We need a long-arm, six-axis arc welding robot that arrives ready to weld, carrying its own wire feeder and MIG torch. The buyers are fabrication shops that weld frames and long seams on two or three shifts. They run the robots themselves and pay for every repair, so their own fitter should be able to change whatever wears. Plan on 800 a year. It's a middle-priced product: cost counts, but downtime hurts the customer more.

It has to carry 10 kg on the flange, with the load's centre up to 100 mm in front of the flange and 80 mm off its axis. Reach is 1,885 mm from the base axis to the wrist centre, and the base turns ±170°. Speeds from the base outward are 165, 165, 175, 400, 400 and 600°/s. It should come back to the same spot within 0.2 mm. Welding is at 250 A, 60 % duty, and none of that current may find its way through the bearings. If the power fails, the arm must stay where it is and still know its position afterwards. Expect spatter and grinding dust. Many will stand on steel platforms, so keep it under 260 kg with the welding gear on. It bolts to four M16 anchors on a 320 mm square, its tool face follows ISO 9409-1-40-4-M6, and it runs from our existing six-axis cabinet at 200 V three-phase. Wire, gas and welding current come from overhead.

We're a machine builder with our own machining and sheet-metal shop. We can't grind gear teeth, and this volume won't pay for expensive dies.

The designer's answer:

**What 10 kg at full stretch asks of each joint**

The load's centre may lie 200 mm ahead of the wrist centre and 80 mm aside, so its lever is √(200² + 80²) = 215 mm. Link masses are estimates until the first arm is weighed.

- J2, arm level: (40×0.39 + 39×0.79 + 14×1.42 + 4×1.73 + 10×1.94) × 9.81 ≈ 910 N·m.
- J3, forearm level: about 250 N·m on the same masses.
- J4 and J5: 98 N × 0.215 m = 21 N·m. J6: 98 × 0.08 = 8 N·m.
- J1 only accelerates. With about 140 kg·m² at full stretch, its 2,450 N·m peak reaches 165°/s in 2.88 / (2,450/140) = 0.16 s, a little more with the motor's own inertia.

| Axis | Static need | Drive, rated | Ratio | Motor speed at joint speed |
|---|---|---|---|---|
| J1 | – | 980 N·m | 145.3 | 3,997 of 4,000 rpm |
| J2 | 910 | 1,078 | 145 | 3,988 of 4,000 |
| J3 | 250 | 410 | 137.6 | 4,012 of 5,000 |
| J4 | 21 | 68 | 75 | 5,000 of 5,000 |
| J5 | 21 | 34 | 75 | 5,000 of 5,000 |
| J6 | 8 | 14 | 50 | 5,000 of 5,000 |

**Where the weight and the hose go**

The reach is 150 mm of shoulder offset, a 770 mm upper arm and a forearm of √(960² + 100²) = 965 mm, together 1,885 mm.

| Choice | Taken | Alternative | Why it loses |
|---|---|---|---|
| Elbow drive | motor at the elbow | motor at the shoulder, with a parallel link | saves 4.6 × 9.81 × 0.77 = 35 N·m at J2, but adds a rod and pivots that wear, and its dead points rule out J3's 270° |
| Wire feeder | on the elbow | on the turret | saves at most 12 × 9.81 × 0.77 = 91 N·m, but the torch hose grows by the upper arm's 0.77 m and crosses two more joints |
| J5 and J6 motors | in the wrist | at the elbow, with shafts and bevel gears | saves about 16 N·m at J3, but needs fine bevel teeth that we can't grind |
| Torch hose | outside the wrist | through it | with its cover the hose is 34 mm thick; the J4 passage is 27 mm and already carries the wrist's wires |

**Drives without ground teeth**

J1 to J3 use bought cycloidal reducers. J1 and J3 are hollow, so cables pass through pipes of 59 and 45 mm bore. Their motors stand beside the axis and drive through one spur pair, with flanks left as hobbed and hardened. The reducer behind it divides the play: on J1, 0.24 mm at 87 mm radius, divided by 36.75, leaves 0.14 mm at full reach. J2's motor sits on its axis.

J4 to J6 use strain wave reducers, which have no backlash. J4 and J5 are driven by 40:60 toothed belts, and their motors slide 1 mm each way for tension. J4's crossed-roller bearing carries the whole forearm: about 200 N·m of tilting moment against 580.

**An aluminium arm on an iron turret**

The base and turret are cast iron, because their weight loads no joint that lifts. The arm castings are aluminium. In iron, the upper arm and elbow would add roughly 37 and 20 kg, or (37×0.39 + 20×0.79) × 9.81 ≈ 300 N·m, which takes J2 past its rating.

Twelve M12 screws hold the upper arm to its reducer. At 60 kN each and a friction of 0.15 they hold 60 × 0.15 × (9×71 + 3×51) = 7,100 N·m, against a peak of 2,695. Under a bare head the pressure would be 60,000/111 = 540 MPa, too much for aluminium, and the screws stand too close for washers. A 5 mm steel ring therefore lies under all twelve.

The forearm tube is 99 mm outside and 86 inside. Hung at the wrist centre, the 10 kg bends it by about 98 × 756³ / (3 × 72,000 × 2.03×10⁶) = 0.1 mm. The tilting moment of about 200 N·m stresses it by only 200,000/41,000 = 5 MPa.

**Keeping 250 A out of the bearings**

Everything that touches the wire is live. A 20 mm phenolic insulator stands between flange and torch plate, with a phenolic sleeve round the torch. The feeder stands on a phenolic pad with bushed screws, and the conduit coupling sits in an insulating bush and washer. The current arrives in a 70 mm² cable: 250 × √0.6 = 194 A steady, or 2.8 A/mm².

**Pieces at 800 a year**

| Pieces | Material | Process, and what it asks |
|---|---|---|
| Base, turret | cast iron | sand cast, milled; drafted sides, cored rooms |
| Upper arm, elbow casing, forearm, tilting body, covers | aluminium A356 | sand cast, milled; the upper arm's three core holes are plugged |
| Hoods, guards, saddles, harness cover, clamp bracket, elbow cable post | steel DC01 | laser cut and folded; no dies |
| Cable posts of base and turret, rod post, stop block, seat ring | S355 | laser cut, the posts folded |
| Connector plate, conduit bracket | S235 | laser cut, the bracket folded |
| J1 and J3 wheels and pinions | 16MnCr5 | hobbed, carburised, ground in the bore only |
| Centre pipes, J5 hub, shaft and trunnion, tool flange | C45 | turned, ground where seals or bearings need it |
| J4 spindle, buffer pins, rod socket | 42CrMo4 | turned |
| J4 output flange | 7075-T6 | turned |
| J4 and J5 pulleys, J5 cap | 6061-T6 | turned, the belt grooves milled |
| Torch and feeder plates, hose stay, torch holder, tail lid | 6061-T6 | cut from plate or bar, machined |
| Insulator, torch sleeve, feeder pad, coupling bush and washer | phenolic laminate | turned or routed |
| Gaskets | NBR, gasket paper | die cut |
| Support rod | spring steel | bent from wire |

Motors with brakes and absolute encoders, reducers, bearings, seals, belts, feeder, torch and collision sensor are bought.

**Cables through five joints**

The harness rises through J1, hangs in a loop beside the shoulder, runs up a channel in the upper arm and turns into the elbow bore. It is clamped with each axis at mid-travel, so J3 twists it equally both ways: 135° in 436 mm. J6's wires part from the rest at plugs under the wrist cover, so they can be changed alone.

**Building it and taking it apart**

The turret, with its J1 reducer, goes onto the base. The J1 and J2 drives, upper arm, elbow, J4 drive and finished forearm follow. The harness goes in before the covers close, and the welding gear comes last.

Every motor sits on four screws, but J6's lie behind its reducer, which has to come off first. The J5 belt lies under one cover. The J4 belt lies behind its reducer, so changing it means removing the forearm, front cover and reducer. The J4 motor can't come out before its pulley is off, and that lies behind the front cover. The J1 reducer's screws are reached from below.

**Check against the brief**

| Target | Verdict |
|---|---|
| 10 kg at the stated centre | met for the static load, on estimated masses; J2 is tightest, 910 of 1,078 N·m; motor heating in fast cycles to be tested |
| 1,885 mm reach | met, 1,885 mm |
| Base ±170° | met by the controller's limit; the buffer just beyond it must be strengthened for a full-speed hit |
| Speeds | motor speeds suffice, with almost nothing in reserve except on J3; lifting 10 kg at full stretch at 165°/s takes 910 × 2.88 = 2.6 kW at J2, or 3.1 kW with 15 % lost in the reducer, from a 2.7 kW motor; its torque curve must cover that overload at 4,000 rpm, or J2 needs a stronger motor; then to be tested |
| 0.2 mm repeatability | to be tested; J1 gear play matters if a point is approached from both sides, and so does its reducer's lost motion, where 1 arcmin is 0.55 mm; programs must then approach from one side |
| 250 A at 60 % | met for the supply cable, 2.8 A/mm²; the torch is a 350 A type, and its maker must confirm at what duty and gas |
| No welding current in bearings | met by the insulated mounts; resistance to be tested with dust on them |
| Holds its pose and position | met; J2's brake holds 20 × 145 = 2,900 N·m, and four D cells keep the encoder counts |
| Spatter and dust | gear rooms are sealed; hose and sleeve life to be tested |
| Under 260 kg | met by estimate, 232 kg |
| Anchors, tool face, cabinet | anchors met, 18 mm holes on a 320 mm square; tool face met, four M6 on a 40 mm circle; the motors take 200 V, but the cabinet's currents (28 A peak on J1 and J2), 90 V brake supply and encoder link must be compared with theirs |
| Supply from overhead | met at the elbow, where all three arrive; their slack over the base's ±170° is still to be laid out |
| Wear parts changed by a fitter | met for harness, hose and J5 belt; missed for the J4 belt, which needs half the arm stripped; before release the belt room must open at the back of the elbow casing, so that the forearm stays on; the model still lacks this opening. How the belt then gets past J4's pipe and wires has to be worked out, and the casing may lose stiffness. Reducer life on three shifts must still be calculated |
| Middle price | not costed; drives and castings need prices at 800 a year before release |

The outside hose is the main trade-off. It is cheap to change, but the welding program must limit J4 to J6 to what its length allows, with J5 inside 110°; the welding ranges for J4 and J6 must still be found with the hose on. J4 to J6 have no buffers; the controller alone limits them. A full-speed hit on the J1 buffer brings ½ × 140 × 2.88² = 580 J. Even with its 4 mm urethane wall squeezed flat that means 145 kN, or about 2,000 MPa of bending in the 20 mm pin, which fails. J2, at about 450 J, fares no better. Both need longer-stroke buffers on stronger pins, and J3's must be calculated, before such a hit is tested. The harness at J3 is a wearing part. Each lifting eye is good for 230 kg on a straight pull, just under the robot's weight, so both must be used together, with the arm folded and the slings within 45° of upright, where DIN 580 still allows 170 kg on each. Whether the robot then hangs without tipping is to be tried just clear of the floor.

design.py (build123d, millimetres) builds the pieces and their assembly, and ends with product, the parts list, where each made piece names the folder of its shop programs. Its other words: bodies: what moves as one, the first standing still; joins: how the copies of a body hold; joints: a tree, each at 0 in the pose drawn; couples: gears, screws, belts and cables; cables: drawn only; order: each copy with the way it comes from, and how far; show: about six seconds of the product at work; stands: false if it is held, hung or bolted down; mounted: what a wall, door or bench holds; yearly: how many are made in a year; spec: the ratings, loads, sizes and flows of such a product; drives: what moves each axis; tools: tool points with their payload; unit: two parts of one bought reducer or screw; harnesses: wires and cables with their ends, holds and runs, cut to length; tolerances: datums, sizes and fits that matter, by piece. Part 1 of 5:

FILE: design.py
"""Six-axis arc welding robot with the long forearm, carrying a wire feeder and a MIG torch."""

import functools
import math
from collections import namedtuple

from build123d import *


# ================================================================ axes
# In each link's frame X points forward, Y to the upper arm's side and Z up.
J2_X, J2_Z, ARM, J4_Z, FOREARM, HAND = 150, 525, 770, 100, 960, 100
POSE = {"J1": 0, "J2": 26, "J3": -1.5, "J4": 20, "J5": 68, "J6": 25}  # from upright arm, level forearm, flange forward
TRAVEL = {"J1": (-170, 170), "J2": (-90, 160), "J3": (-195, 75), "J4": (-200, 200), "J5": (-140, 140), "J6": (-450, 450)}
# The controller limits these ranges. On J1, J2 and J3 a buffer meets a stop about 2 degrees behind each end.

BASE = Rot(0, 0, 180)
TURRET = BASE * Rot(0, 0, POSE["J1"])
UPPER = TURRET * Pos(J2_X, 0, J2_Z) * Rot(0, POSE["J2"], 0)
ELBOW = UPPER * Pos(0, 0, ARM) * Rot(0, POSE["J3"], 0)
FORE = ELBOW * Pos(0, 0, J4_Z) * Rot(POSE["J4"], 0, 0)
TILT = FORE * Pos(FOREARM, 0, 0) * Rot(0, POSE["J5"], 0)
TOOL = TILT * Pos(HAND, 0, 0) * Rot(POSE["J6"], 0, 0) * Rot(0, 90, 0)  # Z out of the flange, X along the offset plate

# ================================================================ shop standards
DRAFT = 1.5
LEAD_IN = 0.5
PLAY = 0.04  # off the diameter of a spigot
END_FLOAT = 0.2  # behind a shaft's bearing in a cover
DOWEL_SLACK = 1  # each way, along a dowel's slot
EDGE_BREAK = 0.3  # on cut edges that a hand meets; on castings and the feeder plate it is milled but not drawn
PITCH = {3: 0.5, 4: 0.7, 5: 0.8, 6: 1, 8: 1.25, 10: 1.5, 12: 1.75}
CLEARANCE = {3: 3.4, 4: 4.5, 5: 5.5, 6: 6.6, 8: 9, 10: 11, 12: 13.5}
HEAD = {3: 5.5, 4: 7, 5: 8.5, 6: 10, 8: 13, 10: 16, 12: 18}
SOCKET = {3: 2.5, 4: 3, 5: 4, 6: 5, 8: 6, 10: 8, 12: 10}
WAYS = {"+X": ((1, 0, 0), (0, 1, 0)), "-X": ((-1, 0, 0), (0, 1, 0)), "+Y": ((0, 1, 0), (1, 0, 0)),
        "-Y": ((0, -1, 0), (1, 0, 0)), "+Z": ((0, 0, 1), (1, 0, 0)), "-Z": ((0, 0, -1), (1, 0, 0))}

Cut = namedtuple("Cut", "kind at d depth")  # drill, tap, ream, slot, recess or seat; at: the mouth, with Z out of the hole
Bolts = namedtuple("Bolts", "body d length grip spots washer", defaults=(0,))  # spots: the faces under the heads; grip: from there to the thread
Dowels = namedtuple("Dowels", "body d length spots")  # spots: their middles, in the joint
Gear = namedtuple("Gear", "module teeth z0 z1")
Pulley = namedtuple("Pulley", "teeth z0 z1")
Sheet = namedtuple("Sheet", "outline holes flanges", defaults=((), ()))  # holes: (x, y, d), or an outline
Flange = namedtuple("Flange", "a b angle sheet radius", defaults=(None,))  # on the edge a to b, which has the metal on its left


def at(way, x=0, y=0, z=0):
    """A place whose Z points that way."""
    return Location(Plane((x, y, z), x_dir=WAYS[way][1], z_dir=WAYS[way][0]))


def polar(radius, angle, centre=(0, 0)):
    return centre[0] + radius * math.cos(math.radians(angle)), centre[1] + radius * math.sin(math.radians(angle))


def circle_of(pcd, count, start=0):
    return [polar(pcd / 2, start + 360 * k / count) for k in range(count)]


def spots(place, points, z=0):
    return [place * Pos(x, y, z) for x, y in points]


def point(place, x=0, y=0, z=0):
    return [round(v, 6) for v in (place * Pos(x, y, z)).position]


def heading(place, x=0, y=0, z=1):
    return [round(v, 9) for v in ((place * Pos(x, y, z)).position - place.position).normalized()]


# ================================================================ sketches and features
def rounded(corners, radius=0):
    """An anticlockwise polygon (x, y[, radius]) as the circles that its outline runs round; hollow corners count negative."""
    circles = []
    for before, corner, after in zip(corners[-1:] + corners[:-1], corners, corners[1:] + corners[:1]):
        r, here = corner[2] if len(corner) > 2 else radius, Vector(corner[:2])
        a, b = (Vector(before[:2]) - here).normalized(), (Vector(after[:2]) - here).normalized()
        centre = here + (a + b) * (r / abs(b.cross(a).Z)) if r else here
        circles.append((centre.X, centre.Y, math.copysign(r, b.cross(a).Z)))
    return circles


def oblong(x0, x1, y0, y1, radius=0):
    return rounded([(x0, y0), (x1, y0), (x1, y1), (x0, y1)], radius)


def sketch(circles, axis="Z", level=0, inset=0):
    """The face inside a belt laid anticlockwise round circles (u, v, radius), square to an axis."""
    def spot(u, v):
        return {"X": (level, u, v), "Y": (u, level, v), "Z": (u, v, level)}[axis]

    circles = [(u, v, r - inset) for u, v, r in circles]
    if len(circles) == 1:
        return Face(Wire.make_circle(circles[0][2], Plane(at("+" + axis, *spot(*circles[0][:2])) * Rot(0, 0, 200))))
    pairs = list(zip(circles, circles[1:] + circles[:1]))
    out = [math.degrees(math.atan2(b[1] - a[1], b[0] - a[0]) - math.acos((a[2] - b[2]) / math.dist(a[:2], b[:2]))) for a, b in pairs]
    edges = []
    for k, (a, b) in enumerate(pairs):
        if abs(a[2]) > 1e-6:
            turn = (out[k] - out[k - 1]) % 360 - 360 * (a[2] < 0)
            edges.append(Edge.make_three_point_arc(*(spot(*polar(a[2], out[k - 1] + turn * t, a)) for t in (0, 0.5, 1))))
        ends = polar(a[2], out[k], a), polar(b[2], out[k], b)
        if math.dist(*ends) > 1e-5:
            edges.append(Edge.make_line(*(spot(*end) for end in ends)))
    return Face(Wire(edges))


def flared(circles, length, draft=DRAFT):
    """A drafted outline, carried on past its wide end."""
    return [(u, v, r + length * math.tan(math.radians(draft))) for u, v, r in circles]


def prism(circles, axis, start, end, mode=Mode.ADD):
    return extrude(sketch(circles, axis, start), end - start, dir=WAYS["+" + axis][0], mode=mode)


def drafted(circles, axis, start, end, edge=0, draft=DRAFT, mode=Mode.ADD):
    """A cast pad that tapers from start to end, where its edge is rounded."""
    inset = abs(end - start) * math.tan(math.radians(draft))
    solid = Solid.make_loft([sketch(circles, axis, start).wire(), sketch(circles, axis, end, inset).wire()], ruled=True)
    if edge:
        solid = solid.fillet(edge, solid.faces().sort_by(getattr(Axis, axis))[-1 if end > start else 0].edges())
    if mode != Mode.PRIVATE:
        add(solid, mode=mode)
    return solid


def beyond(way, level, parting=0, span=(-900, 900), sides=(-200, 200), thick=40):
    """The sand outside a flat face that falls away by one degree on both sides of a parting along Y."""
    out = sum(WAYS[way][0])
    corners = [(level - out * abs(y - parting) * math.tan(math.radians(1)), y) for y in sorted({*sides, parting})]
    corners += [(level + out * thick, y) for y in sides[::-1]]
    face = Face(Wire.make_polygon([(h, y, span[0]) if way[1] == "X" else (span[0], y, h) for h, y in corners]))
    return Solid.extrude(face, Vector(WAYS["+Z" if way[1] == "X" else "+X"][0]) * (span[1] - span[0]))


def blended(part, radius, where):
    """Fillets the hollow edges of a casting whose middles lie there."""
    normals = {}
    for face in part.faces():
        for edge in face.edges():
            if where(edge @ 0.5):
                normals.setdefault(edge, []).append(face.normal_at(edge @ 0.5))
    fillet([edge for edge, (a, *b) in normals.items() if b and a.dot(b[0]) < 0.9 and part.part.is_inside(edge @ 0.5 + (a - b[0]) * 0.1)], radius)


def chamfered(profile):
    """The corners (r, z) of a profile whose points may name a chamfer: (r, z, chamfer)."""
    corners = []
    for before, corner, after in zip(profile[-1:] + profile[:-1], profile, profile[1:] + profile[:1]):
        here = Vector(corner[:2])
        ends = [here + (Vector(p[:2]) - here).normalized() * corner[2] for p in (before, after)] if len(corner) > 2 else [here]
        corners += [(round(p.X, 4), round(p.Y, 4)) for p in ends]
    return corners


def turned(profile, place=Location(), mode=Mode.ADD):
    section = Face(Wire.make_polygon([(r, 0, z) for r, z in chamfered(profile)]))
    return revolve(place * section, Axis(place.position, Plane(place).z_dir), mode=mode)


def ring(bore, d, z0, z1, edge=0):
    lead = (edge,) if edge else ()
    return [(bore / 2, z0), (d / 2, z0, *lead), (d / 2, z1, *lead), (bore / 2, z1)]


def tight(bearing):
    """The diameter of a seat that holds a bearing's outer ring by itself."""
    return round(0.9998 * bearing[1], 3)


def journal(bearing):
    """The radius of an h5 seat, for an inner ring that is slid on and clamped."""
    return (bearing[0] - 0.004) / 2


def tap_drill(cut):
    """Diameter and full depth of the hole under a thread."""
    return round(cut.d - PITCH[cut.d] + 0.01, 1), cut.depth + 3 * PITCH[cut.d]


def slot_outline(d):
    return [(-DOWEL_SLACK, 0, d / 2), (DOWEL_SLACK, 0, d / 2)]


@functools.cache
def cutter(kind, d, depth):
    r = d / 2
    if kind == "slot":
        return Solid.extrude(sketch(slot_outline(d)), (0, 0, -depth))
    if kind == "tap":
        core, deep = tap_drill(Cut(kind, None, d, depth))
        side = [(r, 0), (r, -depth), (core / 2, -depth), (core / 2, -deep), (0, -deep - 0.18 * core)]
    elif kind == "seat":
        side = [(r + LEAD_IN, 0), (r, -LEAD_IN), (r, -depth), (0, -depth)]
    else:
        side = [(r, 0), (r, -depth), (0, -depth)]
    return Solid.revolve(Face(Wire.make_polygon([(x, 0, z) for x, z in [(0, 0), *side]])), 360, Axis.Z)


def machined(cuts):
    """Holes, slots, seats and recesses."""
    add([cut.at * cutter(cut.kind, cut.d, cut.depth) for cut in cuts], mode=Mode.SUBTRACT)


def seen(name, place, z=0):
    """The places of a set of screws, as the piece at that place sees them."""
    return [place.inverse() * spot * Pos(0, 0, z) for spot in SCREWS[name].spots]


def through(name, place, sunk=0, room=2.5, past=1):
    """Clearance holes for a set of screws, with counterbores if the heads are sunk."""
    bolts = SCREWS[name]
    bores = [Cut("recess", mouth, math.floor(HEAD[bolts.d] + room), sunk) for mouth in seen(name, place, sunk - bolts.washer) if sunk]
    return bores + [Cut("drill", mouth, CLEARANCE[bolts.d], bolts.grip + past) for mouth in seen(name, place)]


def tapped(name, place, depth=None):
    bolts = SCREWS[name]
    depth = depth or math.ceil(bolts.length - bolts.grip + 2 * PITCH[bolts.d])
    return [Cut("tap", mouth, bolts.d, depth) for mouth in seen(name, place, -bolts.grip)]


def grease_ways(mouths, place, wall, bore=4):
    return [cut for mouth in mouths for cut in (Cut("tap", place.inverse() * mouth, 6, 12), Cut("drill", place.inverse() * mouth, bore, wall + 1))]


def doweled(name, place, way, depth=None):
    """The reamed holes for a set of dowels, in the piece above (way 1) or below (way -1) their joint."""
    pins = DOWELS[name]
    return [Cut("ream", place.inverse() * spot * at("-Z" if way > 0 else "+Z"), pins.d, depth or pins.length / 2 + 1) for spot in pins.spots]


def slotted(hole, datum):
    """A slot in place of a dowel's hole. It points at the dowel or seat that centres the piece, and so takes up the scatter in their distance"""
    x, y, _ = point(hole.at.inverse() * datum.at)
    return Cut("slot", hole.at * Rot(0, 0, math.degrees(math.atan2(y, x))), hole.d, hole.depth)


def hole_and_slot(first, second):
    return [first, slotted(second, first)]


def pierced(name, place):
    """The clearance holes of a set of screws in a sheet."""
    return [(*point(mouth)[:2], CLEARANCE[SCREWS[name].d]) for mouth in seen(name, place)]


def tip(gear):
    return gear.module * (gear.teeth / 2 + 1)


def centres(a, b):
    return a.module * (a.teeth + b.teeth) / 2


def backlash(gear):
    return round(0.06 * gear.module, 2)


def meshed(wheel, pinion, toward, wheel_turn=0):
    """The turn that sets a pinion's gap on the tooth of its wheel."""
    return toward + 180 - 180 / pinion.teeth + (toward - wheel_turn) * wheel.teeth / pinion.teeth


def hobbed(gear):
    """Involute tooth gaps, 20 degrees, with a tooth on +X."""
    pitch, angle = gear.module * gear.teeth / 2, math.radians(20)
    base, root, top = pitch * math.cos(angle), pitch - 1.25 * gear.module, tip(gear) + 0.1 * gear.module

    def flank(r, side, k):
        roll = math.acos(min(base / r, 1))
        half = (math.pi * gear.module / 2 - backlash(gear)) / 2 / pitch + math.tan(angle) - angle - math.tan(roll) + roll
        return (*polar(r, 360 * k / gear.teeth + side * math.degrees(half)), gear.z0)

    edges, foot = [], max(base, root)
    for k in range(gear.teeth):
        for side in (-1, 1):
            edges.append(Edge.make_three_point_arc(*(flank(r, side, k) for r in (foot, pitch, top))))
            if foot > root:
                edges.append(Edge.make_line(flank(root, side, k), flank(foot, side, k)))
        edges += [Edge.make_line(flank(top, -1, k), flank(top, 1, k)), Edge.make_line(flank(root, 1, k), flank(root, -1, k + 1))]
    gaps = Face(Wire.make_circle(top + 1, Plane.XY.offset(gear.z0)), [Wire(edges)])
    extrude(gaps, gear.z1 - gear.z0, dir=(0, 0, 1), mode=Mode.SUBTRACT)


# Timing belts, AT3: pitch, width, thickness of the back, height of the cords above the pulley; depth, floor and flank angle of a groove
BELT_PITCH, BELT_WIDE, BELT_BACK, BELT_CORD = 3, 10, 0.8, 0.2
GROOVE_DEEP, GROOVE_FLOOR, GROOVE_FLANK = 1, 1.5, 25


def pulley_radius(pulley):
    return round(pulley.teeth * BELT_PITCH / math.tau - BELT_CORD, 2)


def belt_centres(length, large, small):
    straight = length - BELT_PITCH * (large.teeth + small.teeth) / 2
    return round((straight + math.sqrt(straight ** 2 - 8 * (pulley_radius(large) - pulley_radius(small)) ** 2)) / 4, 1)


def groove(pulley, deep):
    """The corners of the groove on +X, from its floor outward."""
    floor, half = pulley_radius(pulley) - GROOVE_DEEP, GROOVE_FLOOR / 2 + deep * math.tan(math.radians(GROOVE_FLANK))
    return [(floor + deep, -half), (floor, -GROOVE_FLOOR / 2), (floor, GROOVE_FLOOR / 2), (floor + deep, half)]


def grooved(pulley):
    one = Solid.extrude(sketch(rounded(groove(pulley, GROOVE_DEEP + BELT_CORD)[::-1]), "Z", pulley.z0), (0, 0, pulley.z1 - pulley.z0))
    add([Rot(0, 0, 360 * k / pulley.teeth) * one for k in range(pulley.teeth)], mode=Mode.SUBTRACT)


# Parallel keys, DIN 6885 A. Shaft diameter: width, height, depth in the shaft, depth in the hub.
KEYS = {8: (2, 2, 1.2, 1), 10: (3, 3, 1.8, 1.4), 14: (5, 5, 3, 2.3), 19: (6, 6, 3.5, 2.8)}


def key_outline(shaft, z0, z1):
    r = KEYS[shaft][0] / 2
    return [(0, z0 + r, r), (0, z1 - r, r)]


def keyseat(shaft, z0, z1):
    prism(key_outline(shaft, z0, z1), "X", shaft / 2 - KEYS[shaft][2], shaft / 2 + 0.2, Mode.SUBTRACT)


def keyway(shaft, z0, z1):
    prism(oblong(0, shaft / 2 + KEYS[shaft][3], -KEYS[shaft][0] / 2, KEYS[shaft][0] / 2), "Z", z0, z1, Mode.SUBTRACT)


def panel(sheet):
    holes = [sketch(hole if isinstance(hole, list) else [(*hole[:2], hole[2] / 2)]).wire() for hole in sheet.holes]
    return Face(sketch(sheet.outline).wire(), holes)


def edge_place(flange):
    """The middle of a flange's edge, with Y pointing off the sheet."""
    a, b = Vector(flange.a), Vector(flange.b)
    return Location(Plane((a + b) / 2, x_dir=a - b, z_dir=(0, 0, 1)))


def bend_height(flange, t):
    return t + (flange.radius or t) if flange.angle > 0 else -(flange.radius or t)


def flange_place(flange, t):
    return edge_place(flange) * Pos(0, 0, bend_height(flange, t)) * Rot(flange.angle, 0, 0) * Pos(0, 0, -bend_height(flange, t))


def folded(sheet, t, place=Location()):
    """A panel with its bends and flanges; the inner radius is one thickness unless a flange names another."""
    extrude(place * panel(sheet), t, dir=Plane(place).z_dir)
    for flange in sheet.flanges:
        edge, half = place * edge_place(flange), math.dist(flange.a, flange.b) / 2
        axis = Axis((edge * Pos(0, 0, bend_height(flange, t))).position, Plane(edge).x_dir * flange.angle)
        revolve(edge * sketch(oblong(-half, half, 0, t), "Y"), axis, abs(flange.angle))
        folded(flange.sheet, t, place * flange_place(flange, t))


def lip(a, b, angle, length, corner=0, holes=(), then=None, radius=None):
    """A flange as wide as its edge; then: the sizes of a further lip on its far edge."""
    half = math.dist(a, b) / 2
    more = [lip((half, length), (-half, length), *then)] if then else []
    return Flange(a, b, angle, Sheet(rounded([(-half, 0), (half, 0), (half, length, corner), (-half, length, corner)]), holes, more), radius)


# ================================================================ bought drive parts
# Servo motors with brake and absolute pulse coder: flange face at z = 0, shaft along +Z, sockets toward +X
Motor = namedtuple("Motor", "side spigot pcd screw flange shaft collar reach stator brake cap key")
MOTOR_130 = Motor(130, 110, 145, 8, 14, 19, 12, 58, 130, 45, 36, (20, 52))
MOTOR_90 = Motor(90, 80, 100, 6, 10, 14, 6, 36, 100, 36, 30, (12, 32))
MOTOR_80 = Motor(80, 70, 90, 5, 8, 14, 4, 26, 66, 32, 28, (8, 24))
MOTOR_60 = Motor(60, 50, 70, 4, 8, 14, 4, 26, 52, 26, 18, (8, 24))
MOTOR_40 = Motor(40, 30, 46, 4, 8, 8, 4, 30, 58, 28, 18, (18, 28))

# Cycloidal reducers: output face at z = 0, input side toward +Z. Case: nose, flange and spigot, each (d, z0, z1)
Cyclo = namedtuple("Cyclo", "carrier bore nose flange spigot ratio")
J1_CYCLO = Cyclo(180, 65, (250, 5, 20), (250, 20, 77), (200, 77, 87), 36.75)
J2_CYCLO = Cyclo(172, 20, (194, 6, 18), (236, 18, 40), (194, 40, 66), 145)
J3_CYCLO = Cyclo(136, 50, (154, 6, 19), (184, 19, 37), (154, 37, 61), 32.54)
Sleeve = namedtuple("Sleeve", "bore d z0 z1 flange f0 f1 pcd")  # a hollow reducer's centre gear, flanged for its wheel
J1_SLEEVE = Sleeve(68, 80, 55, 133, 112, 89, 99, 97)
J3_SLEEVE = Sleeve(52, 60, 38, 95, 88, 62, 69, 76)

# Spur gears; each lies along the Z of its own piece
# They run ahead of the reducers, which divide their play to under half a minute of arc. Their flanks stay as hobbed and hardened
J1_WHEEL, J1_PINION = Gear(2, 87, 0, 18), Gear(2, 22, 40, 60)
J3_WHEEL, J3_PINION = Gear(1.5, 93, 0, 12), Gear(1.5, 22, 25, 39)

# J4 and J5: a timing belt from the motor to a strain wave reducer, which has no backlash. Each motor slides in its holes to tension its belt
WAVE_RATIO, BELT_SLIDE = 50, 1
MOTOR_PULLEY, J4_PULLEY, J5_PULLEY = Pulley(40, 21.5, 32.5), Pulley(60, 103, 115), Pulley(60, 82.5, 93.5)
MOTOR_PULLEY_SEAT = 27  # under its end washer
J4_BELT, J5_BELT = 399, 450
J4_CENTRES, J5_CENTRES = belt_centres(J4_BELT, J4_PULLEY, MOTOR_PULLEY), belt_centres(J5_BELT, J5_PULLEY, MOTOR_PULLEY)
# The hollow J4 unit, whose crossed-roller bearing carries the forearm: diameters, then its faces along the axis
J4_PILOT, J4_CASE_D, J4_OUTPUT_D, J4_INPUT_D, J4_BORE, J4_SPIGOT = 142, 147, 115, 45, 36, 60
J4_INPUT_END, J4_SEAT, J4_CASE_END, J4_OUTPUT_END = 111, 116, 146, 164
# The flat J5 component set: diameters, then its faces from the middle of the wrist
J5_SPLINE_D, J5_CUP_D, J5_CUP_BORE = 85, 63, 16
J5_CUP_FOOT, J5_SPLINE_SEAT, J5_CAP_SEAT, J5_CAP_TOP, J5_PULLEY_SEAT = 57, 67, 74, 81.5, 89.5

# Ball bearings and lip seals: bore, outside, width
B6816, B6812, B6807, B6900, B686 = (80, 100, 10), (60, 78, 10), (35, 47, 7), (10, 22, 6), (6, 13, 5)
RACEWAY = 0.6  # its depth
J1_PIPE_SEAL, J3_PIPE_SEAL, J4_SEAL, J4_REAR_SEAL, J5_SEAL = (65, 80, 8), (50, 62, 7), (130, 145, 7), (32, 42, 7), (35, 42, 4)

# ================================================================ main sizes of the links
FOOT, FOOT_HIGH, ANCHOR = 182, 24, 160
COLUMN_R, BASE_TOP, BASE_WALL = 151, 235, 12
BOX_X, BOX_HALF, BOX_TOP, BOX_BLEND = -190, 105, 222, 100
DECK_R, DECK_Z, DECK_TOP, HUMP_R, HUMP_TOP = 137, 312, 352, 101, 392
BARREL_R, BARREL_Y = 136, 80
ARM_IN, ARM_PART, ARM_OUT, ARM_PAD = 100, 134, 184, 188
SHOULDER_R, ELBOW_BOSS_R, ELBOW_BORE = 113, 103, 70
CASING_R, CASING_NEAR, CASING_FAR, CASING_BACK, CASING_FRONT, COVER_FRONT = 112, 90, -4, 82, 180, 190
CASING_PART, BELT_FLOOR, GEAR_FLOOR, FEEDER_SEAT = -7, 100, 120, 203
TUBE_D, SPINDLE_BACK, TUBE_START = 100, 178, 204
WRIST_HALF, WRIST_NEAR, WRIST_FAR, FORK_X, FORK_HALF = 50.5, 54, -86, 852, 44.5
TILT_HALF, TILT_FRONT, TILT_TAIL, BULKHEAD = 41, 28, -93, 17
J6_FACE = 82
PLATE_T, CONNECTOR_T, POST_T, SEAT_RING_T, WASHER_T = 12, 5, 5, 5, 1.6
GASKET_T, RUBBER_T, SEAL_WASHER_T = 0.5, 0.6, 1  # the rubber gasket is squeezed to GASKET_T

# ================================================================ where the parts sit
J1_MOTOR_XY = (0, -centres(J1_WHEEL, J1_PINION))
J3_MOTOR_ANGLE = 32
J3_MOTOR_XZ = polar(centres(J3_WHEEL, J3_PINION), -J3_MOTOR_ANGLE)
J4_MOTOR_ANGLE = 165
J4_MOTOR_YZ = polar(J4_CENTRES, J4_MOTOR_ANGLE, (0, J4_Z))
J5_MOTOR_X = FOREARM - J5_CENTRES
MOTOR_ROOM_FLOOR, J5_MOTOR_Y, J5_FLOOR = -41, -61, -70
J5_BEARING_SEAT, J5_BEARING_FACE, J5_SHIM_T = 49, 56, 0.5  # on both sides; the shim is picked to preload the pair by 0.02

J1_UNIT = BASE * Pos(0, 0, BASE_TOP)
J1_CASE = TURRET * Pos(0, 0, BASE_TOP)
J1_MOTOR = TURRET * at("-Z", *J1_MOTOR_XY, HUMP_TOP) * Rot(0, 0, 180)
J1_ROTOR = TURRET * at("-Z", *J1_MOTOR_XY, HUMP_TOP) * Rot(0, 0, -meshed(J1_WHEEL, J1_PINION, -90))
J2_UNIT = UPPER * at("-Y", 0, 96, 0)
J2_CASE = TURRET * at("-Y", J2_X, 96, J2_Z)
J2_MOTOR = TURRET * at("+Y", J2_X, 0, J2_Z) * Rot(0, 0, 90)
J3_UNIT = UPPER * at("-Y", 0, 103, ARM)
J3_CASE = ELBOW * at("-Y", 0, 103, 0)
J3_MOTOR = ELBOW * at("+Y", J3_MOTOR_XZ[0], CASING_FAR, J3_MOTOR_XZ[1]) * Rot(0, 0, J3_MOTOR_ANGLE + 180)
J3_ROTOR = J3_MOTOR * Rot(0, 0, -J3_MOTOR_ANGLE - 180 - meshed(J3_WHEEL, J3_PINION, -J3_MOTOR_ANGLE))
J4_AXIS = ELBOW * at("+X", 0, 0, J4_Z)
SPINDLE = FORE * at("+X")
J4_MOTOR = ELBOW * at("+X", CASING_BACK, *J4_MOTOR_YZ) * Rot(0, 0, -90)
J5_FAR, J5_NEAR, J5_AXIS = TILT * at("-Y"), TILT * at("+Y"), FORE * at("-Y", FOREARM)
J5_MOTOR = FORE * at("-Y", J5_MOTOR_X, J5_MOTOR_Y) * Rot(0, 0, 180)
J6_AXIS = TILT * at("+X")
J6_MOTOR = J6_AXIS * Pos(0, 0, BULKHEAD) * Rot(0, 0, 90)
J6_OUTPUT = TOOL * Pos(0, 0, -HAND)

CONNECTORS = BASE * at("-X", BOX_X - CONNECTOR_T) * Rot(0, 0, 180)  # the connector plate's outer face, X across and Y up
SOCKET_AT = [(-39, 128), (-39, 62)]
BATTERY_AT = (46, 122)
HOOD_Y = 80
HOOD = TURRET * at("-Y", 0, HOOD_Y)
BRACKET = TURRET * Pos(-63, 86, HUMP_TOP + 3)
J2_GUARD_X, J2_GUARD_R, J2_GUARD_WRAP = 176, 111, 120
J2_GUARD = TURRET * Pos(J2_GUARD_X, 0, J2_Z + J2_GUARD_R)
ARM_COVER = UPPER * at("+Y", 0, ARM_OUT + 1, 393)
ELBOW_HOOD = ELBOW * at("-Y", 0, CASING_NEAR)
LEDGE_Z, J3_GUARD_Z = 111, -103
J3_GUARD = ELBOW * Pos(0, 0, J3_GUARD_Z - 2)
POST_LONG, POST_SHORT, POST_BEND = 143, 44, 8
CABLE_POSTS = [CONNECTORS * at("-Z", 25, 46, -CONNECTOR_T) * Rot(0, 0, 90), TURRET * Pos(-49, -10, HUMP_TOP), ELBOW * at("-Y", -34, CASING_FAR)]
# Earth points, each with a toothed washer that bites through the paint: the stud in the connector plate, and a boss in the base and in the upper arm
EARTH = CONNECTORS * Pos(68, 52)
BASE_EARTH_AT, ARM_EARTH_AT = (-112, -10, 208), (22, 145, 215)
BASE_EARTH, ARM_EARTH = BASE * at("-Z", *BASE_EARTH_AT), UPPER * at("+Y", *ARM_EARTH_AT)
TOOTHED_T, EARTH_RING_T = 0.7, 1.5
AIR_AT = (-39, 178)
# Hard stops. A buffer is a urethane sleeve on a steel pin, which stands in a bore
BUFFER_D, BUFFER_HIGH, BUFFER_PIN_D, BUFFER_SUNK, BUFFER_SEAT = 28, 17, 20, 23, 8
J3_BUFFER_AT, J1_BUFFER_X, J2_STOP_R = (116, 82.5, 14), 141, 142
J2_BUFFER_XZ = [polar(J2_STOP_R, angle) for angle in (66, 114)]
BUFFERS = {"elbow": [ELBOW * at("+Y", *J3_BUFFER_AT)], "turret": [TURRET * at("-Z", J1_BUFFER_X, 0, DECK_Z)],
           "upper arm": [UPPER * at("-Y", x, ARM_IN + 1, z) for x, z in J2_BUFFER_XZ]}
STOP_HOLES = circle_of(286, 12, 165)
STOP_T, STOP_FOOT = 20, 18
J1_STOP = BASE * at("+X", STOP_HOLES[0][0] - STOP_T / 2, 0, BASE_TOP)
# Grease: a nipple and an outlet plug for the baths of J1 to J3 and for the J4 unit, two plugs on J5
GEAR_COVER_T = 15
J4_GREASE_XZ, J4_GREASE_Y, J4_OUTLET_YZ = (107, 60), 47, (-20, 158)
NIPPLES = [TURRET * Pos(-84, -22, HUMP_TOP), TURRET * at("-Y", J2_X + 76, 0, J2_Z), ELBOW * at("-Y", -20, CASING_FAR, -60),
           ELBOW * at("+Y", J4_GREASE_XZ[0], 82, J4_GREASE_XZ[1])]
OUTLETS = [TURRET * Pos(-24, 60, HUMP_TOP), ELBOW * at("-Y", 10, CASING_FAR, 64),
           ELBOW * at("-X", CASING_BACK, -100, 68), ELBOW * at("-X", CASING_BACK, -71, 146),  # these two drain and vent the J4 belt room
           ELBOW * at("-X", CASING_BACK, *J4_OUTLET_YZ)]
NOSE_X = FOREARM + 10
J5_PORTS = [FORE * Pos(NOSE_X, -61) * Rot(0, angle, 0) * at("+X", WRIST_HALF) for angle in (-60, 60)]
TAIL_JOINT, TILT_LID = TILT * at("-X", TILT_TAIL), TILT * at("-X", TILT_TAIL - GASKET_T)
TIE_STUD = TILT * at("-X", BULKHEAD, 25, -8)

# Welding gear
INSULATOR_T, OFFSET_T, SENSOR_X, SENSOR_TILT, SENSOR_LONG = 20, 12, 100, 10, 122
HOLDER_T, TORCH_X, TORCH_TILT = 22, 75, 15
SENSOR_FOOT = TOOL * Pos(SENSOR_X, 0, INSULATOR_T + OFFSET_T)
SENSOR_AXIS = Rot(0, -SENSOR_TILT, 0)
HOLDER = SENSOR_FOOT * SENSOR_AXIS * Pos(0, 0, SENSOR_LONG)
TORCH_SEAT = Pos(TORCH_X, 0, HOLDER_T / 2) * Rot(0, -TORCH_TILT, 0)
TORCH = HOLDER * TORCH_SEAT
STAY_T, STAY_HALF = 12, 15
STAY = TOOL * Pos(0, 0, INSULATOR_T - STAY_T)
FEEDER_PLATE = ELBOW * Pos(0, 0, FEEDER_SEAT)
DECK = FEEDER_PLATE * Pos(0, 0, PLATE_T)
WIRE_LINE = Pos(-40, -5, 68) * Rot(0, -3.5, 0)  # the feeder's outlet, from the deck
POST = DECK * Pos(222, -5)
CONDUIT_BRACKET = DECK * Pos(-242, -5) * Rot(0, 0, 180)
FEEDER_OUT = DECK * WIRE_LINE * at("+X")
WELD_LUG, LUG_T, LUG_LONG = DECK * WIRE_LINE * at("-Y", -19, -20, -26), 4, 42
# The wire and all that it touches are live: the feeder stands on a pad with bushed screws, and the conduit coupling in a bush
FEEDER_FOOT, FEEDER_FOOT_TOP, FEEDER_PAD_T, FEEDER_BUSH_T = oblong(-212, -79, -100, 30, 6), 8, 2, 2
COUPLING_BUSH_D, COUPLING_SPIGOT, COUPLING_BUSH_T = 34, 16, 3

TIE_MOUNTS = [TURRET * at("-Y", 58, 0, 440) * Rot(0, 0, 90), ELBOW * at("-Y", -30, CASING_FAR, J4_Z), FORE * at("+Y", 712, MOTOR_ROOM_FLOOR - 3),
              FORE * at("+Y", 868, FORK_HALF + 6), FEEDER_PLATE * at("-Z", -176, -20), BRACKET * Pos(0, 12, 3) * Rot(0, 0, 90),
              DECK * Pos(178, -41), FEEDER_PLATE * at("-Z", -130, -56), DECK * Pos(196, 10) * Rot(0, 0, 50)]

# ================================================================ screws, ISO 4762 class 12.9
# Screws and plain nuts go in with medium threadlocker, and plugs and nipples with thread sealant; neither is drawn
J1_PCD = 226
J1_CASE_SCREWS = [xy for k, xy in enumerate(circle_of(J1_PCD, 16, 90)) if k % 8]  # the 14 of an RV-100C case, with a gap at the pinion and one opposite
J4_CASE_HOLES = circle_of(132, 12, J4_MOTOR_ANGLE - 15)  # the belt passes under the first two
SHOULDER_SCREWS = [polar(r, group + turn) for group in (30, 150, 270) for r, turn in ((71, -16.5), (71, 0), (71, 16.5), (51, 0))]
COVER_SCREWS = [(34, 184), (83, 134), (83, 66), (34, 16), (-34, 16), (-94, 33), (-147, 70), (-94, 172), (-34, 184)]
COVER_DOWELS = [(46, 178), (-124, 44)]
WRIST_SCREWS = [(x, side * 41) for x in (744, 842) for side in (1, -1)]
WRIST_EARS = [(676, 40), (676, -40)]
GEAR_COVER_SCREWS = [(x, side * 41) for x in (786, 858, 930) for side in (1, -1)] + [(1010, 0)]
J5_PCD, J5_HUB = 24, 39
J5_DOWELS = circle_of(J5_PCD, 3, 30)
SADDLE_SPAN = 82
FLARE, FLARE_AT, FLARE_SCREW, FLARE_CORNER = 25, 152, 44, 8
FLARES = [lip((50 * s, FLARE_AT * s), (-50 * s, FLARE_AT * s), FLARE, 56, FLARE_CORNER, [(x * SADDLE_SPAN / 2, FLARE_SCREW, 5.5) for x in (1, -1)]) for s in (1, -1)]
BRACKET_LIP = lip((50, 30), (-50, 30), -35, 42, 6, [(x * SADDLE_SPAN / 2, 26, 5.5) for x in (1, -1)])
ARM_SADDLES = [ARM_COVER * flange_place(flare, 3) * at("-Z", 0, FLARE_SCREW) for flare in FLARES]
TURRET_SADDLE = BRACKET * flange_place(BRACKET_LIP, 3) * Pos(0, 26, 3)
SADDLE_EARS = [(SADDLE_SPAN / 2, 0), (-SADDLE_SPAN / 2, 0)]
POST_HOLES = [(-12, 8), (-12, -8)]
FEEDER_GRIP = FEEDER_FOOT_TOP + FEEDER_BUSH_T + WASHER_T
GUARD_TAB = (-21, 16)  # from the start of a straight end, and in from the sheet
J2_GUARD_SCREWS = [polar(GUARD_TAB[0] * side, angle - 90, polar(J2_GUARD_R - GUARD_TAB[1], angle, (J2_GUARD_X, J2_Z))) for side, angle in ((1, 90), (-1, 90 - J2_GUARD_WRAP))]


def motor_screws(body, motor, place, length, washer=0):
    grip = motor.flange + washer
    return Bolts(body, motor.screw, length, grip, spots(place * at("-Z"), circle_of(motor.pcd, 4, 45), grip), washer)


def pulley_screw(body, place):
    return Bolts(body, 5, 16, 3, [place * Pos(0, 0, MOTOR_PULLEY_SEAT + 2)], 2)


def buffer_screws(body):
    return Bolts(body, 8, 45, BUFFER_SUNK + BUFFER_SEAT, [place * Pos(0, 0, BUFFER_SEAT) for place in BUFFERS[body]])


def earth_screw(body, place):
    return Bolts(body, 6, 12, TOOTHED_T + EARTH_RING_T, [place * Pos(0, 0, TOOTHED_T + EARTH_RING_T)])


SCREWS = {
    "J1 carrier screw": Bolts("base", 12, 40, 20, spots(J1_UNIT * at("-Z"), circle_of(150, 9), 20)),
    "J1 pipe screw": Bolts("base", 4, 12, 4, spots(J1_UNIT * at("-Z"), circle_of(80, 4), 8)),
    "Connector plate screw": Bolts("base", 6, 16, CONNECTOR_T, spots(CONNECTORS, [(x, z) for x in (94, -94) for z in (24, 115, 205)])),
    "Socket screw": Bolts("base", 4, 8, 4, spots(CONNECTORS, [(u + x, v + y) for u, v in SOCKET_AT for x in (41.5, -41.5) for y in (16, -16)], 4)),
    "Battery box screw": Bolts("base", 4, 8, 4, spots(CONNECTORS * Pos(BATTERY_AT), [(x, y) for x in (31, -31) for y in (44, -44)], 4)),
    "Battery lid screw": Bolts("base", 4, 12, 4, spots(CONNECTORS * Pos(BATTERY_AT), [(0, 43), (0, -43)], 16)),
    "Earth screw": Bolts("base", 6, 16, 0, [EARTH]),
    "Base earth screw": earth_screw("base", BASE_EARTH),
    "Arm earth screw": earth_screw("upper arm", ARM_EARTH),
    "Stop block screw": Bolts("base", 12, 35, STOP_FOOT, spots(BASE, STOP_HOLES[:2], BASE_TOP + STOP_FOOT)),
    "Base post screw": Bolts("base", 5, 10, POST_T, spots(CABLE_POSTS[0], POST_HOLES, POST_T)),
    "Turret post screw": Bolts("turret", 5, 12, POST_T, spots(CABLE_POSTS[1], POST_HOLES, POST_T)),
    "Elbow post screw": Bolts("elbow", 5, 12, 3, spots(CABLE_POSTS[2], POST_HOLES, 3)),
    "Turret tie screw": Bolts("turret", 3, 8, 1.5, [TIE_MOUNTS[0] * Pos(0, 0, 1.5)]),
    "Elbow tie screw": Bolts("elbow", 3, 8, 1.5, [TIE_MOUNTS[1] * Pos(0, 0, 1.5)]),
    "Wrist tie screw": Bolts("forearm", 3, 6, 1.5, [mount * Pos(0, 0, 1.5) for mount in TIE_MOUNTS[2:4]]),
    "Supply tie screw": Bolts("elbow", 3, 8, 1.5, [TIE_MOUNTS[k] * Pos(0, 0, 1.5) for k in (4, 6, 7, 8)]),
    "Bracket tie screw": Bolts("turret", 3, 5, 1.5, [TIE_MOUNTS[5] * Pos(0, 0, 1.5)]),
    "J1 wheel screw": Bolts("J1 centre gear", 6, 20, 11, spots(J1_CASE, circle_of(J1_SLEEVE.pcd, 6), J1_SLEEVE.f1 + 11)),
    "Deck screw": Bolts("turret", 10, 12, 0, spots(TURRET, [polar(J1_PCD / 2, a) for a in (67.5, 79)], DECK_TOP - 2)),  # they close the threads for a transport bracket
    "J1 case screw": Bolts("turret", 10, 50, 32, spots(TURRET * at("-Z"), J1_CASE_SCREWS, 32 - DECK_Z)),
    "J1 buffer screw": buffer_screws("turret"),
    "Housing plug": Bolts("turret", 6, 8, 0, [TURRET * at("+Y", 208, BARREL_Y - 5, 404)]),
    "J1 motor screw": motor_screws("turret", MOTOR_130, J1_MOTOR, 30),
    "J1 pinion screw": Bolts("J1 rotor", 6, 20, 5, [J1_ROTOR * Pos(0, 0, J1_PINION.z1 + 3)]),
    "J2 case screw": Bolts("turret", 10, 40, 22, spots(J2_CASE * at("-Z"), circle_of(216, 12, 15), -J2_CYCLO.flange[1])),
    "J2 motor screw": motor_screws("turret", MOTOR_130, J2_MOTOR, 30),
    "J2 pinion screw": Bolts("J2 rotor", 6, 35, 20, [J2_MOTOR * Pos(0, 0, 78)]),
    "J2 guard screw": Bolts("turret", 6, 12, 2, spots(TURRET * at("-Y"), J2_GUARD_SCREWS, 2)),
    "Bracket screw": Bolts("turret", 8, 20, 6, spots(BRACKET, [(38, 12), (-38, 12)], 3)),
    "Turret saddle screw": Bolts("turret", 5, 14, 6, spots(TURRET_SADDLE, SADDLE_EARS, 3)),
    "Shoulder screw": Bolts("upper arm", 12, 110, 92, spots(UPPER * at("+Y"), [(x, -z) for x, z in SHOULDER_SCREWS], ARM_PAD)),
    "Shoulder plug": Bolts("upper arm", 8, 10, 0, spots(UPPER * at("+Y"), circle_of(136, 3, 30), ARM_PAD - SEAT_RING_T)),
    "Grease outlet plug": Bolts("upper arm", 12, 16, 0, [UPPER * at("+Y", 0, 172)]),
    "J1 outlet plug": Bolts("turret", 6, 8, 0, OUTLETS[:1]),
    "Elbow outlet plug": Bolts("elbow", 6, 8, 0, OUTLETS[1:]),
    "J2 buffer screw": buffer_screws("upper arm"),
    "Elbow screw": Bolts("upper arm", 8, 90, 78, spots(UPPER * at("+Y", 0, 181, ARM), circle_of(116, 8, 22.5)), WASHER_T),
    "Elbow plug": Bolts("upper arm", 6, 10, 0, [UPPER * at("+Y", 58, 181, ARM)]),
    "Arm cover screw": Bolts("upper arm", 8, 16, 3, spots(ARM_COVER, [(x, y) for x in (36, -36) for y in (135, -135)], 3)),
    "Arm saddle screw": Bolts("upper arm", 5, 14, 6, [spot for saddle in ARM_SADDLES for spot in spots(saddle * at("-Z"), SADDLE_EARS, 3)]),
    "J3 pipe screw": Bolts("upper arm", 3, 10, 3, spots(J3_UNIT * at("-Z"), circle_of(60, 4, 45), 3)),
    "J3 wheel screw": Bolts("J3 centre gear", 5, 12, 6, spots(J3_CASE, circle_of(J3_SLEEVE.pcd, 6), J3_SLEEVE.f1 + 6)),
    "J3 case screw": Bolts("elbow", 6, 30, 18, spots(J3_CASE * at("-Z"), circle_of(169, 16), -J3_CYCLO.flange[1])),
    "J3 motor screw": motor_screws("elbow", MOTOR_90, J3_MOTOR, 20),
    "J3 pinion screw": Bolts("J3 rotor", 5, 16, 5, [J3_ROTOR * Pos(0, 0, J3_PINION.z1 + 2)]),
    "J3 guard screw": Bolts("elbow", 6, 12, 2, [J3_GUARD * at("-Z", x, 20) for x in (52, 86)]),
    "Buffer screw": buffer_screws("elbow"),
    "Elbow hood screw": Bolts("elbow", 6, 12, 2, spots(ELBOW, [(-22, 26), (-66, 26)], LEDGE_Z + 2)),
    "J4 motor screw": motor_screws("elbow", MOTOR_80, J4_MOTOR, 20, 1),
    "J4 shaft screw": pulley_screw("J4 rotor", J4_MOTOR),
    "J4 pulley screw": Bolts("J4 input", 3, 10, 4, spots(J4_AXIS * at("-Z"), circle_of(40.5, 6), 4 - J4_INPUT_END)),
    "J4 case screw": Bolts("elbow", 6, 45, J4_CASE_END - J4_SEAT, spots(J4_AXIS, J4_CASE_HOLES[2:], J4_CASE_END)),
    "J4 output screw": Bolts("forearm", 6, 16, 7, spots(SPINDLE, circle_of(100, 12, 25), J4_OUTPUT_END + 7)),
    "Front cover screw": Bolts("elbow", 5, 20, 7, spots(ELBOW * at("+X"), COVER_SCREWS, CASING_FRONT + 7)),
    "Spindle screw": Bolts("forearm", 6, 16, 5.5, spots(SPINDLE, circle_of(116, 6, 10), SPINDLE_BACK + 5.5)),
    "Tube screw": Bolts("forearm", 6, 35, 19, spots(SPINDLE * at("-Z"), circle_of(87, 8, 22.5), 19 - TUBE_START)),
    "J5 motor screw": Bolts("forearm", 4, 16, 10, spots(J5_MOTOR, circle_of(MOTOR_60.pcd, 4, 45), 10), 1),
    "J5 shaft screw": pulley_screw("J5 rotor", J5_MOTOR),
    "J5 pulley screw": Bolts("J5 input", 4, 10, 2, [J5_AXIS * Pos(0, 0, J5_PULLEY_SEAT + 1.5)], 1.5),
    "J5 cap screw": Bolts("forearm", 3, 20, 11, spots(J5_AXIS, circle_of(75, 12), J5_SPLINE_SEAT + 11)),
    "Gear cover screw": Bolts("forearm", 4, 12, 4, spots(FORE * at("-Y"), GEAR_COVER_SCREWS, 4 - WRIST_FAR)),
    "Wrist cover screw": Bolts("forearm", 5, 16, 7, spots(FORE * at("+Y"), WRIST_SCREWS, WRIST_NEAR + 7)),
    "Wrist ear screw": Bolts("forearm", 4, 12, 3, spots(FORE * at("+Y"), WRIST_EARS, WRIST_NEAR + 3)),
    "J5 hub screw": Bolts("wrist", 4, 30, 21, spots(J5_FAR, circle_of(J5_PCD, 6), J5_HUB + 21)),
    "Trunnion screw": Bolts("wrist", 3, 25, 17.5, spots(J5_NEAR, circle_of(26, 6, 30), J5_HUB + 17.5)),
    "J6 motor screw": Bolts("wrist", 4, 16, 9, spots(J6_MOTOR, circle_of(MOTOR_40.pcd, 4, 45), 9), SEAL_WASHER_T),
    "Wave generator screw": Bolts("J6 rotor", 3, 12, 4, [J6_MOTOR * Pos(0, 0, MOTOR_40.reach + 4)]),
    "J6 case screw": Bolts("wrist", 4, 55, 46, spots(J6_AXIS, circle_of(75, 8, 22.5), TILT_FRONT + 46)),
    "Tail lid screw": Bolts("wrist", 3, 8, 1.5 + GASKET_T, spots(TILT_LID, [(x, y) for x in (33, -33) for y in (34, -34)], 1.5)),
    "Flange screw": Bolts("flange", 5, 16, 6.5, spots(TOOL, [polar(19, a) for a in (90, 180, 270)] + [(0, 0)], -11.5)),
    "Insulator screw": Bolts("flange", 6, 16, 6 + WASHER_T, spots(TOOL, circle_of(40, 4, 45), 6 + WASHER_T), WASHER_T),
    "Offset plate screw": Bolts("flange", 6, 25, OFFSET_T, spots(TOOL, [polar(20, a) for a in (90, 180, 270)], INSULATOR_T + OFFSET_T)),
    "Sensor screw": Bolts("flange", 6, 35, STAY_T + OFFSET_T, spots(STAY * at("-Z", SENSOR_X), [(16, 0), (-16, 0)])),
    "Stay screw": Bolts("flange", 5, 8, 0, [STAY * at("+Y", 150, STAY_HALF, STAY_T / 2)]),
    "Holder screw": Bolts("flange", 5, 25, 16, spots(HOLDER, circle_of(40, 4, 45), 16)),
    "Torch clamp screw": Bolts("flange", 6, 25, 14, [HOLDER * at("+Y", TORCH_X + 34, 13, HOLDER_T / 2)]),
    "Feeder plate screw": Bolts("elbow", 8, 25, PLATE_T, spots(DECK, [(22, 24), (22, 6), (162, 22), (162, -24)])),
    "Feeder screw": Bolts("elbow", 6, 20, FEEDER_GRIP, spots(DECK, [(x, y) for x in (-87, -204) for y in (22, -92)], FEEDER_GRIP), WASHER_T),
    "Feeder block screw": Bolts("elbow", 5, 30, 19, [DECK * at("+Y", x, -11, z) for x, z in ((-154, 30), (-104, 87))]),
    "Lug screw": Bolts("elbow", 10, 20, LUG_T, [WELD_LUG * Pos(0, 0, LUG_T)]),
    "Gas valve screw": Bolts("elbow", 4, 12, 4, spots(DECK, [(56, 22), (72, 22)], 4)),
    "Post screw": Bolts("elbow", 6, 16, 4, spots(POST, [(-20, -10), (-20, -30)], 4)),
    "Conduit bracket screw": Bolts("elbow", 6, 16, 4, spots(CONDUIT_BRACKET, [(-16, 12), (-16, -12)], 4)),
}
# Dowels, ISO 2338: they clock the arms on their reducers, and bring the torch back to its place. In metal, the one that only clocks runs in a slot
SHOULDER_DOWEL_XZ = polar(54, 70)
DOWELS = {
    "Shoulder dowel": Dowels("upper arm", 12, 24, [UPPER * at("+Y", SHOULDER_DOWEL_XZ[0], 96, SHOULDER_DOWEL_XZ[1])]),
    "Elbow dowel": Dowels("upper arm", 8, 20, [J3_UNIT * at("-Z", -58)]),
    "Tube dowel": Dowels("forearm", 6, 16, spots(SPINDLE, circle_of(84, 2), TUBE_START)),
    "Plate dowel": Dowels("flange", 5, 14, spots(TOOL, [(0, 0), (22, 0)], INSULATOR_T)),
    "Sensor dowel": Dowels("flange", 5, 14, spots(SENSOR_FOOT, [(0, 20), (0, -20)])),
    "Holder dowel": Dowels("flange", 5, 14, spots(HOLDER, [(0, 20), (0, -20)])),
}


def buffer_seats(name, place, sunk=0):
    """The bores and threads for the buffer pins that those screws hold; sunk: the depth of a spot face."""
    mouths = seen(name, place, -BUFFER_SEAT)
    return [*(Cut("recess", mouth * Pos(0, 0, sunk), BUFFER_D + 3, sunk) for mouth in mouths if sunk),
            *(Cut("seat", mouth, BUFFER_PIN_D, BUFFER_SUNK) for mouth in mouths), *tapped(name, place)]


# ================================================================ castings
# Each has a body, which takes the machining stock as its argument, cored rooms, and a list of machined cuts.
def base_body(stock=0):
    """Parted on y = 0."""
    with BuildPart() as part:
        turned([(0, 0), (COLUMN_R + 16, 0), (COLUMN_R + 16, 22), (COLUMN_R + 5, 30), (COLUMN_R, 44), (COLUMN_R, 205),
                (COLUMN_R + 4, 215), (COLUMN_R + 4, BASE_TOP + stock), (0, BASE_TOP + stock)], Rot(0, 0, 180))
        for side in (1, -1):
            drafted(oblong(-FOOT - 4, FOOT + 4, -stock - 8, FOOT_HIGH + 3, 8), "Y", 0, side * FOOT, 3, 1)
            drafted(oblong(BOX_X - stock - 10, -60, -stock - 8, BOX_TOP + 2, 8), "Y", 0, side * BOX_HALF, 5, 1)
            drafted(oblong(-138, 138, -20, 50, 8), "Y", side * (FOOT + 1), side * (FOOT - 7), draft=30, mode=Mode.SUBTRACT)  # the foot stands back between its anchor lugs
            # the blend from the column into the connector box
            x, y = -math.sqrt((COLUMN_R + BOX_BLEND) ** 2 - (BOX_HALF + BOX_BLEND) ** 2), side * (BOX_HALF + BOX_BLEND)
            corner = prism(rounded([(x, 0), (0, 0), (x, y)][::side]), "Z", 0, BOX_TOP, Mode.PRIVATE) - prism([(x, y, BOX_BLEND + 0.1)], "Z", 0, BOX_TOP, Mode.PRIVATE)
            add(corner & drafted(oblong(BOX_X, 0, 0, BOX_TOP - 6, 8), "Y", 0, side * FOOT, draft=1, mode=Mode.PRIVATE))
        prism(rounded([(FOOT - 10, -FOOT - 1), (FOOT + 5, -FOOT + 14), (FOOT + 5, FOOT - 14), (FOOT - 10, FOOT + 1), (10 - FOOT, FOOT + 1),
                       (BOX_X - stock, FOOT - 17 - stock), (BOX_X - stock, 17 + stock - FOOT), (10 - FOOT, -FOOT - 1)]), "Z", -stock, 300, Mode.INTERSECT)
        skin = Solid.make_cylinder(COLUMN_R + 3, BASE_TOP)
        under = Solid.make_cylinder(COLUMN_R - 3, BASE_TOP)
        for side in (1, -1):  # the oval pad and two shallow panels on each side
            add(drafted(oblong(-50, 50, 72, 124, 20), "Y", side * 130, side * 160, draft=5, mode=Mode.PRIVATE) & skin)
            for x0, x1 in ((-76, -8), (8, 50)):
                add(drafted(oblong(x0, x1, 148, 188, 8), "Y", side * 160, side * 120, draft=5, mode=Mode.PRIVATE) - under, mode=Mode.SUBTRACT)
        blended(part, 2.5, lambda middle: abs(middle.X) < 80 and 60 < middle.Z < 200)
    return part.part

def base_room():
    """Open to the floor and to the connector plate."""
    with BuildPart() as part:
        drafted([(0, 0, COLUMN_R - BASE_WALL + 2)], "Z", -10, BASE_TOP - 22, 12, 1)
        drafted(oblong(-86, 86, 32, 197, 8), "X", BOX_X - 10, -90, draft=1)
        drafted([(*BASE_EARTH_AT[:2], 11)], "Z", BASE_TOP - 20, BASE_EARTH_AT[2] - 2, draft=5, mode=Mode.SUBTRACT)
    return part.part


BASE_CLAMPS = {"-Z": [Cut("drill", Pos(x, y, BASE_TOP + 6), 7, 30) for x, y in circle_of(210, 8, 22.5)],  # fixture holes
               "+Z": [Cut("drill", Pos(x, y, FOOT_HIGH + 2), 7, 32) for x in (118, -118) for y in (166, -166)]}
BASE_CUTS = [
    Cut("seat", Pos(0, 0, BASE_TOP), 100, 23),
    *through("J1 carrier screw", BASE, 4, 4),
    *tapped("Connector plate screw", BASE),
    *tapped("Stop block screw", BASE), *[Cut("tap", Pos(x, y, BASE_TOP), 8, 12) for x, y in STOP_HOLES[2:]],
    Cut("recess", at("-Z", *BASE_EARTH_AT) * Pos(0, 0, 2), 24, 2), *tapped("Base earth screw", BASE),
    *[cut for x in (ANCHOR, -ANCHOR) for y in (ANCHOR, -ANCHOR)  # M16 anchors on a 320 square
      for cut in (Cut("recess", Pos(x, y, FOOT_HIGH + 2), 30, 4), Cut("drill", Pos(x, y, FOOT_HIGH - 2), 18, FOOT_HIGH))],
]


def make_base():
    with BuildPart() as part:
        add(base_body())
        add(base_room(), mode=Mode.SUBTRACT)
        machined([*BASE_CLAMPS["-Z"], *BASE_CLAMPS["+Z"], *BASE_CUTS])
    return part.part


SHOULDER_HOUSING = [(J2_X, J2_Z, BARREL_R), (58, 330, 10), (192, 325, 11)]
J2_STOP_LUG = [(*polar(J2_STOP_R, angle, (J2_X, J2_Z)), 16) for angle in (217.5, 252.5)]


def turret_body(stock=0):
    """Parted on y = 0."""
    top = HUMP_TOP + 5
    with BuildPart() as part:
        turned([(0, DECK_Z - stock), (DECK_R, DECK_Z - stock), (DECK_R, DECK_TOP + 1, 5), (0, DECK_TOP + 1)])
        add(beyond("+Z", DECK_TOP + 0.9), mode=Mode.SUBTRACT)
        revolve(sketch(rounded([(0, 340), (HUMP_R + 15, 340), (HUMP_R, DECK_TOP + 3, 5), (HUMP_R, top + 1), (0, top + 1)]), "Y"), Axis.Z)
        drafted(oblong(-71, 71, DECK_Z + 6, top + 9, 8), "Y", 0, -177, 3, 1)  # J1 motor seat
        drafted(oblong(-58, 58, 330, 362, 8), "Y", -178, -144, 4, 3, Mode.SUBTRACT)
        drafted(oblong(-118, -8, DECK_TOP - 8, top + 9, 6), "Y", 0, 112, 3, 1)  # pad for the hood
        drafted(oblong(-160, -104, 364, top + 9, 6), "Y", 0, 106, 3, 1)  # shelf for the rear lifting eye
        add(beyond("+Z", top), mode=Mode.SUBTRACT)
        drafted(SHOULDER_HOUSING, "Y", 0, BARREL_Y, 5, 3)
        drafted(J2_STOP_LUG, "Y", 0, ARM_IN - 3, 2, 1)
        drafted(oblong(J2_X + 124, J2_X + BARREL_R + 3, J2_Z - 10, J2_Z + 10, 4), "Y", 0, BARREL_Y - 6, draft=1)  # witness mark lug
        for side in (1, -1):  # boss for the J1 buffer
            drafted(oblong(112, J1_BUFFER_X + 22, DECK_Z - stock - 6, 340, 4), "Y", 0, side * 21, draft=1)
        prism(oblong(100, 180, -30, 30), "Z", DECK_Z - stock, DECK_Z - 30, Mode.SUBTRACT)
        loft([sketch(rounded([(56, 314), (198, 314), (246, 400), (56, 400)], 8), "Y", 0),
              sketch(rounded([(60, 316), (194, 316), (208, 340), (60, 388)], 8), "Y", -78)], ruled=True)
        loft([sketch(oblong(-15, 7, 340, 390, 3), "Y", 95), sketch(oblong(-13, 5, 340, 354, 3), "Y", 130)], ruled=True)  # rib on the deck
    return part.part


def turret_room():
    """The J1 gear room as it is cast"""
    with BuildPart() as part:
        turned([(0, DECK_Z - 10), (94, DECK_Z - 10), (92.5, 356, 3), (30, 356), (29, HUMP_TOP + 10), (0, HUMP_TOP + 10)])
        drafted([(*J1_MOTOR_XY, 24)], "Z", HUMP_TOP + 10, 333, draft=1)
    return part.part


def turret_pocket():
    """Under the J2 motor"""
    return drafted(rounded([(158, 326), (186, 326), (232, 406), (108, 406), (78, 424), (78, 362), (158, 362)], 8), "Y", -100, 56, 6, 1, Mode.PRIVATE)


# The two lifting eyes stand 300 apart, on either side of the folded robot's centre of mass; each is good for 230 kg
TURRET_EYE, REAR_EYE = TURRET * Pos(J2_X, 30, J2_Z + BARREL_R - 4), TURRET * Pos(-144, 90, HUMP_TOP)
TURRET_LAND = rounded([(-170, -190), (140, -190), (140, -40), (-6, -40), (-6, 120), (-170, 120)])
TURRET_CLAMPS = [Cut("drill", at("-Z", *polar(127, a), DECK_Z), 7, 42) for a in (64, 196, 222)]  # fixture holes
DECK_LANDS = [point(head) for head in seen("Deck screw", TURRET)]  # too near the housing for a counterbore
TURRET_CUTS = [
    *TURRET_CLAMPS, *grease_ways([NIPPLES[0], OUTLETS[0]], TURRET, 36), *grease_ways(NIPPLES[1:2], TURRET, 28),
    Cut("seat", at("-Z", 0, 0, DECK_Z), J1_CYCLO.spigot[0], 11),
    Cut("seat", at("-Z", 0, 0, 356), B6816[1], 12),  # H7: the bearing comes pressed onto the centre gear, and slides in
    Cut("recess", at("-Z", 0, 0, 368), 94, 4),
    Cut("seat", at("-Z", 0, 0, 372), J1_PIPE_SEAL[1], 8),
    Cut("recess", at("-Z", 0, 0, 380), 68, 18),
    Cut("seat", Pos(*J1_MOTOR_XY, HUMP_TOP), MOTOR_130.spigot, 5),
    Cut("recess", Pos(*J1_MOTOR_XY, HUMP_TOP - 5), 54, 57),
    Cut("recess", Pos(*J1_MOTOR_XY, 330), 40, 8),  # for the pinion's end screw, open to the gear room
    Cut("recess", at("+Y", J2_X, BARREL_Y, J2_Z), 238, 24),
    Cut("seat", at("+Y", J2_X, 56, J2_Z), J2_CYCLO.spigot[0], 28),
    Cut("seat", at("+Y", J2_X, 28, J2_Z), MOTOR_130.spigot, 32),  # bored through in line with the reducer's seat
    Cut("recess", TURRET.inverse() * TURRET_EYE * Pos(0, 0, 5), 26, 5),
    *[Cut("tap", TURRET.inverse() * eye, 10, depth) for eye, depth in ((TURRET_EYE, 20), (REAR_EYE, 30))],  # the rear one goes through its shelf
    *[Cut("tap", at("-Z", x, y, DECK_Z), 10, 42) for x, y, z in DECK_LANDS],
    *[cut for cut in tapped("J1 case screw", TURRET) if math.dist(point(cut.at)[:2], DECK_LANDS[0][:2]) > 1],
    *buffer_seats("J1 buffer screw", TURRET), *[Cut("recess", mouth, 11, 6) for mouth in seen("Housing plug", TURRET, 6)],
    *[cut for name in ("Housing plug", "J1 motor screw", "J2 case screw", "J2 motor screw", "J2 guard screw", "Bracket screw",
                       "Turret post screw", "Turret tie screw") for cut in tapped(name, TURRET)],
]


def make_turret():
    with BuildPart() as part:
        add(turret_body())
        add([turret_room(), turret_pocket()], mode=Mode.SUBTRACT)
        prism(TURRET_LAND, "Z", HUMP_TOP, HUMP_TOP + 12, Mode.SUBTRACT)
        for x, y, z in DECK_LANDS:
            prism([(x - 8, z + 5, 5), (x + 8, z + 5, 5)], "Y", y - 8.5, DECK_R, Mode.SUBTRACT)
        machined(TURRET_CUTS)
    return part.part


# The upper arm's outline at its parting, and how far each level of its section stands in from it
ARM_OUTLINE = [(0, 0, SHOULDER_R), (686, 310, -600), (202, 590, -120), (40, 690, 61), (0, ARM, ELBOW_BOSS_R),
               (-40, 690, 61), (-202, 590, -120), (-686, 310, -600)]
ARM_LEVELS = [(ARM_IN, 11), (ARM_IN + 4, 5), (ARM_IN + 12, 1), (ARM_PART, 0), (162, 1.5), (178, 10), (182.5, 13.5), (ARM_OUT, 17)]
CHANNEL = rounded([(-43, 138), (43, 138), (43, 232), (26, 246), (26, 540), (43, 554), (43, 638), (-43, 638),
                   (-43, 554), (-26, 540), (-26, 246), (-43, 232)], 16)
CHANNEL_FLOOR = 142
SHOULDER_RING = 74  # bore of the O-ring on the J2 carrier
CORE_HOLES = (200, 393, 590)  # in the inner face
J3_STOP_LUGS = [[(-14, 654, 15), (12, 654, 15)], [(-86, 704, 15), (-68, 680, 15)]]  # for the elbow's buffer, forward and back
SEAT_RING_D = 167
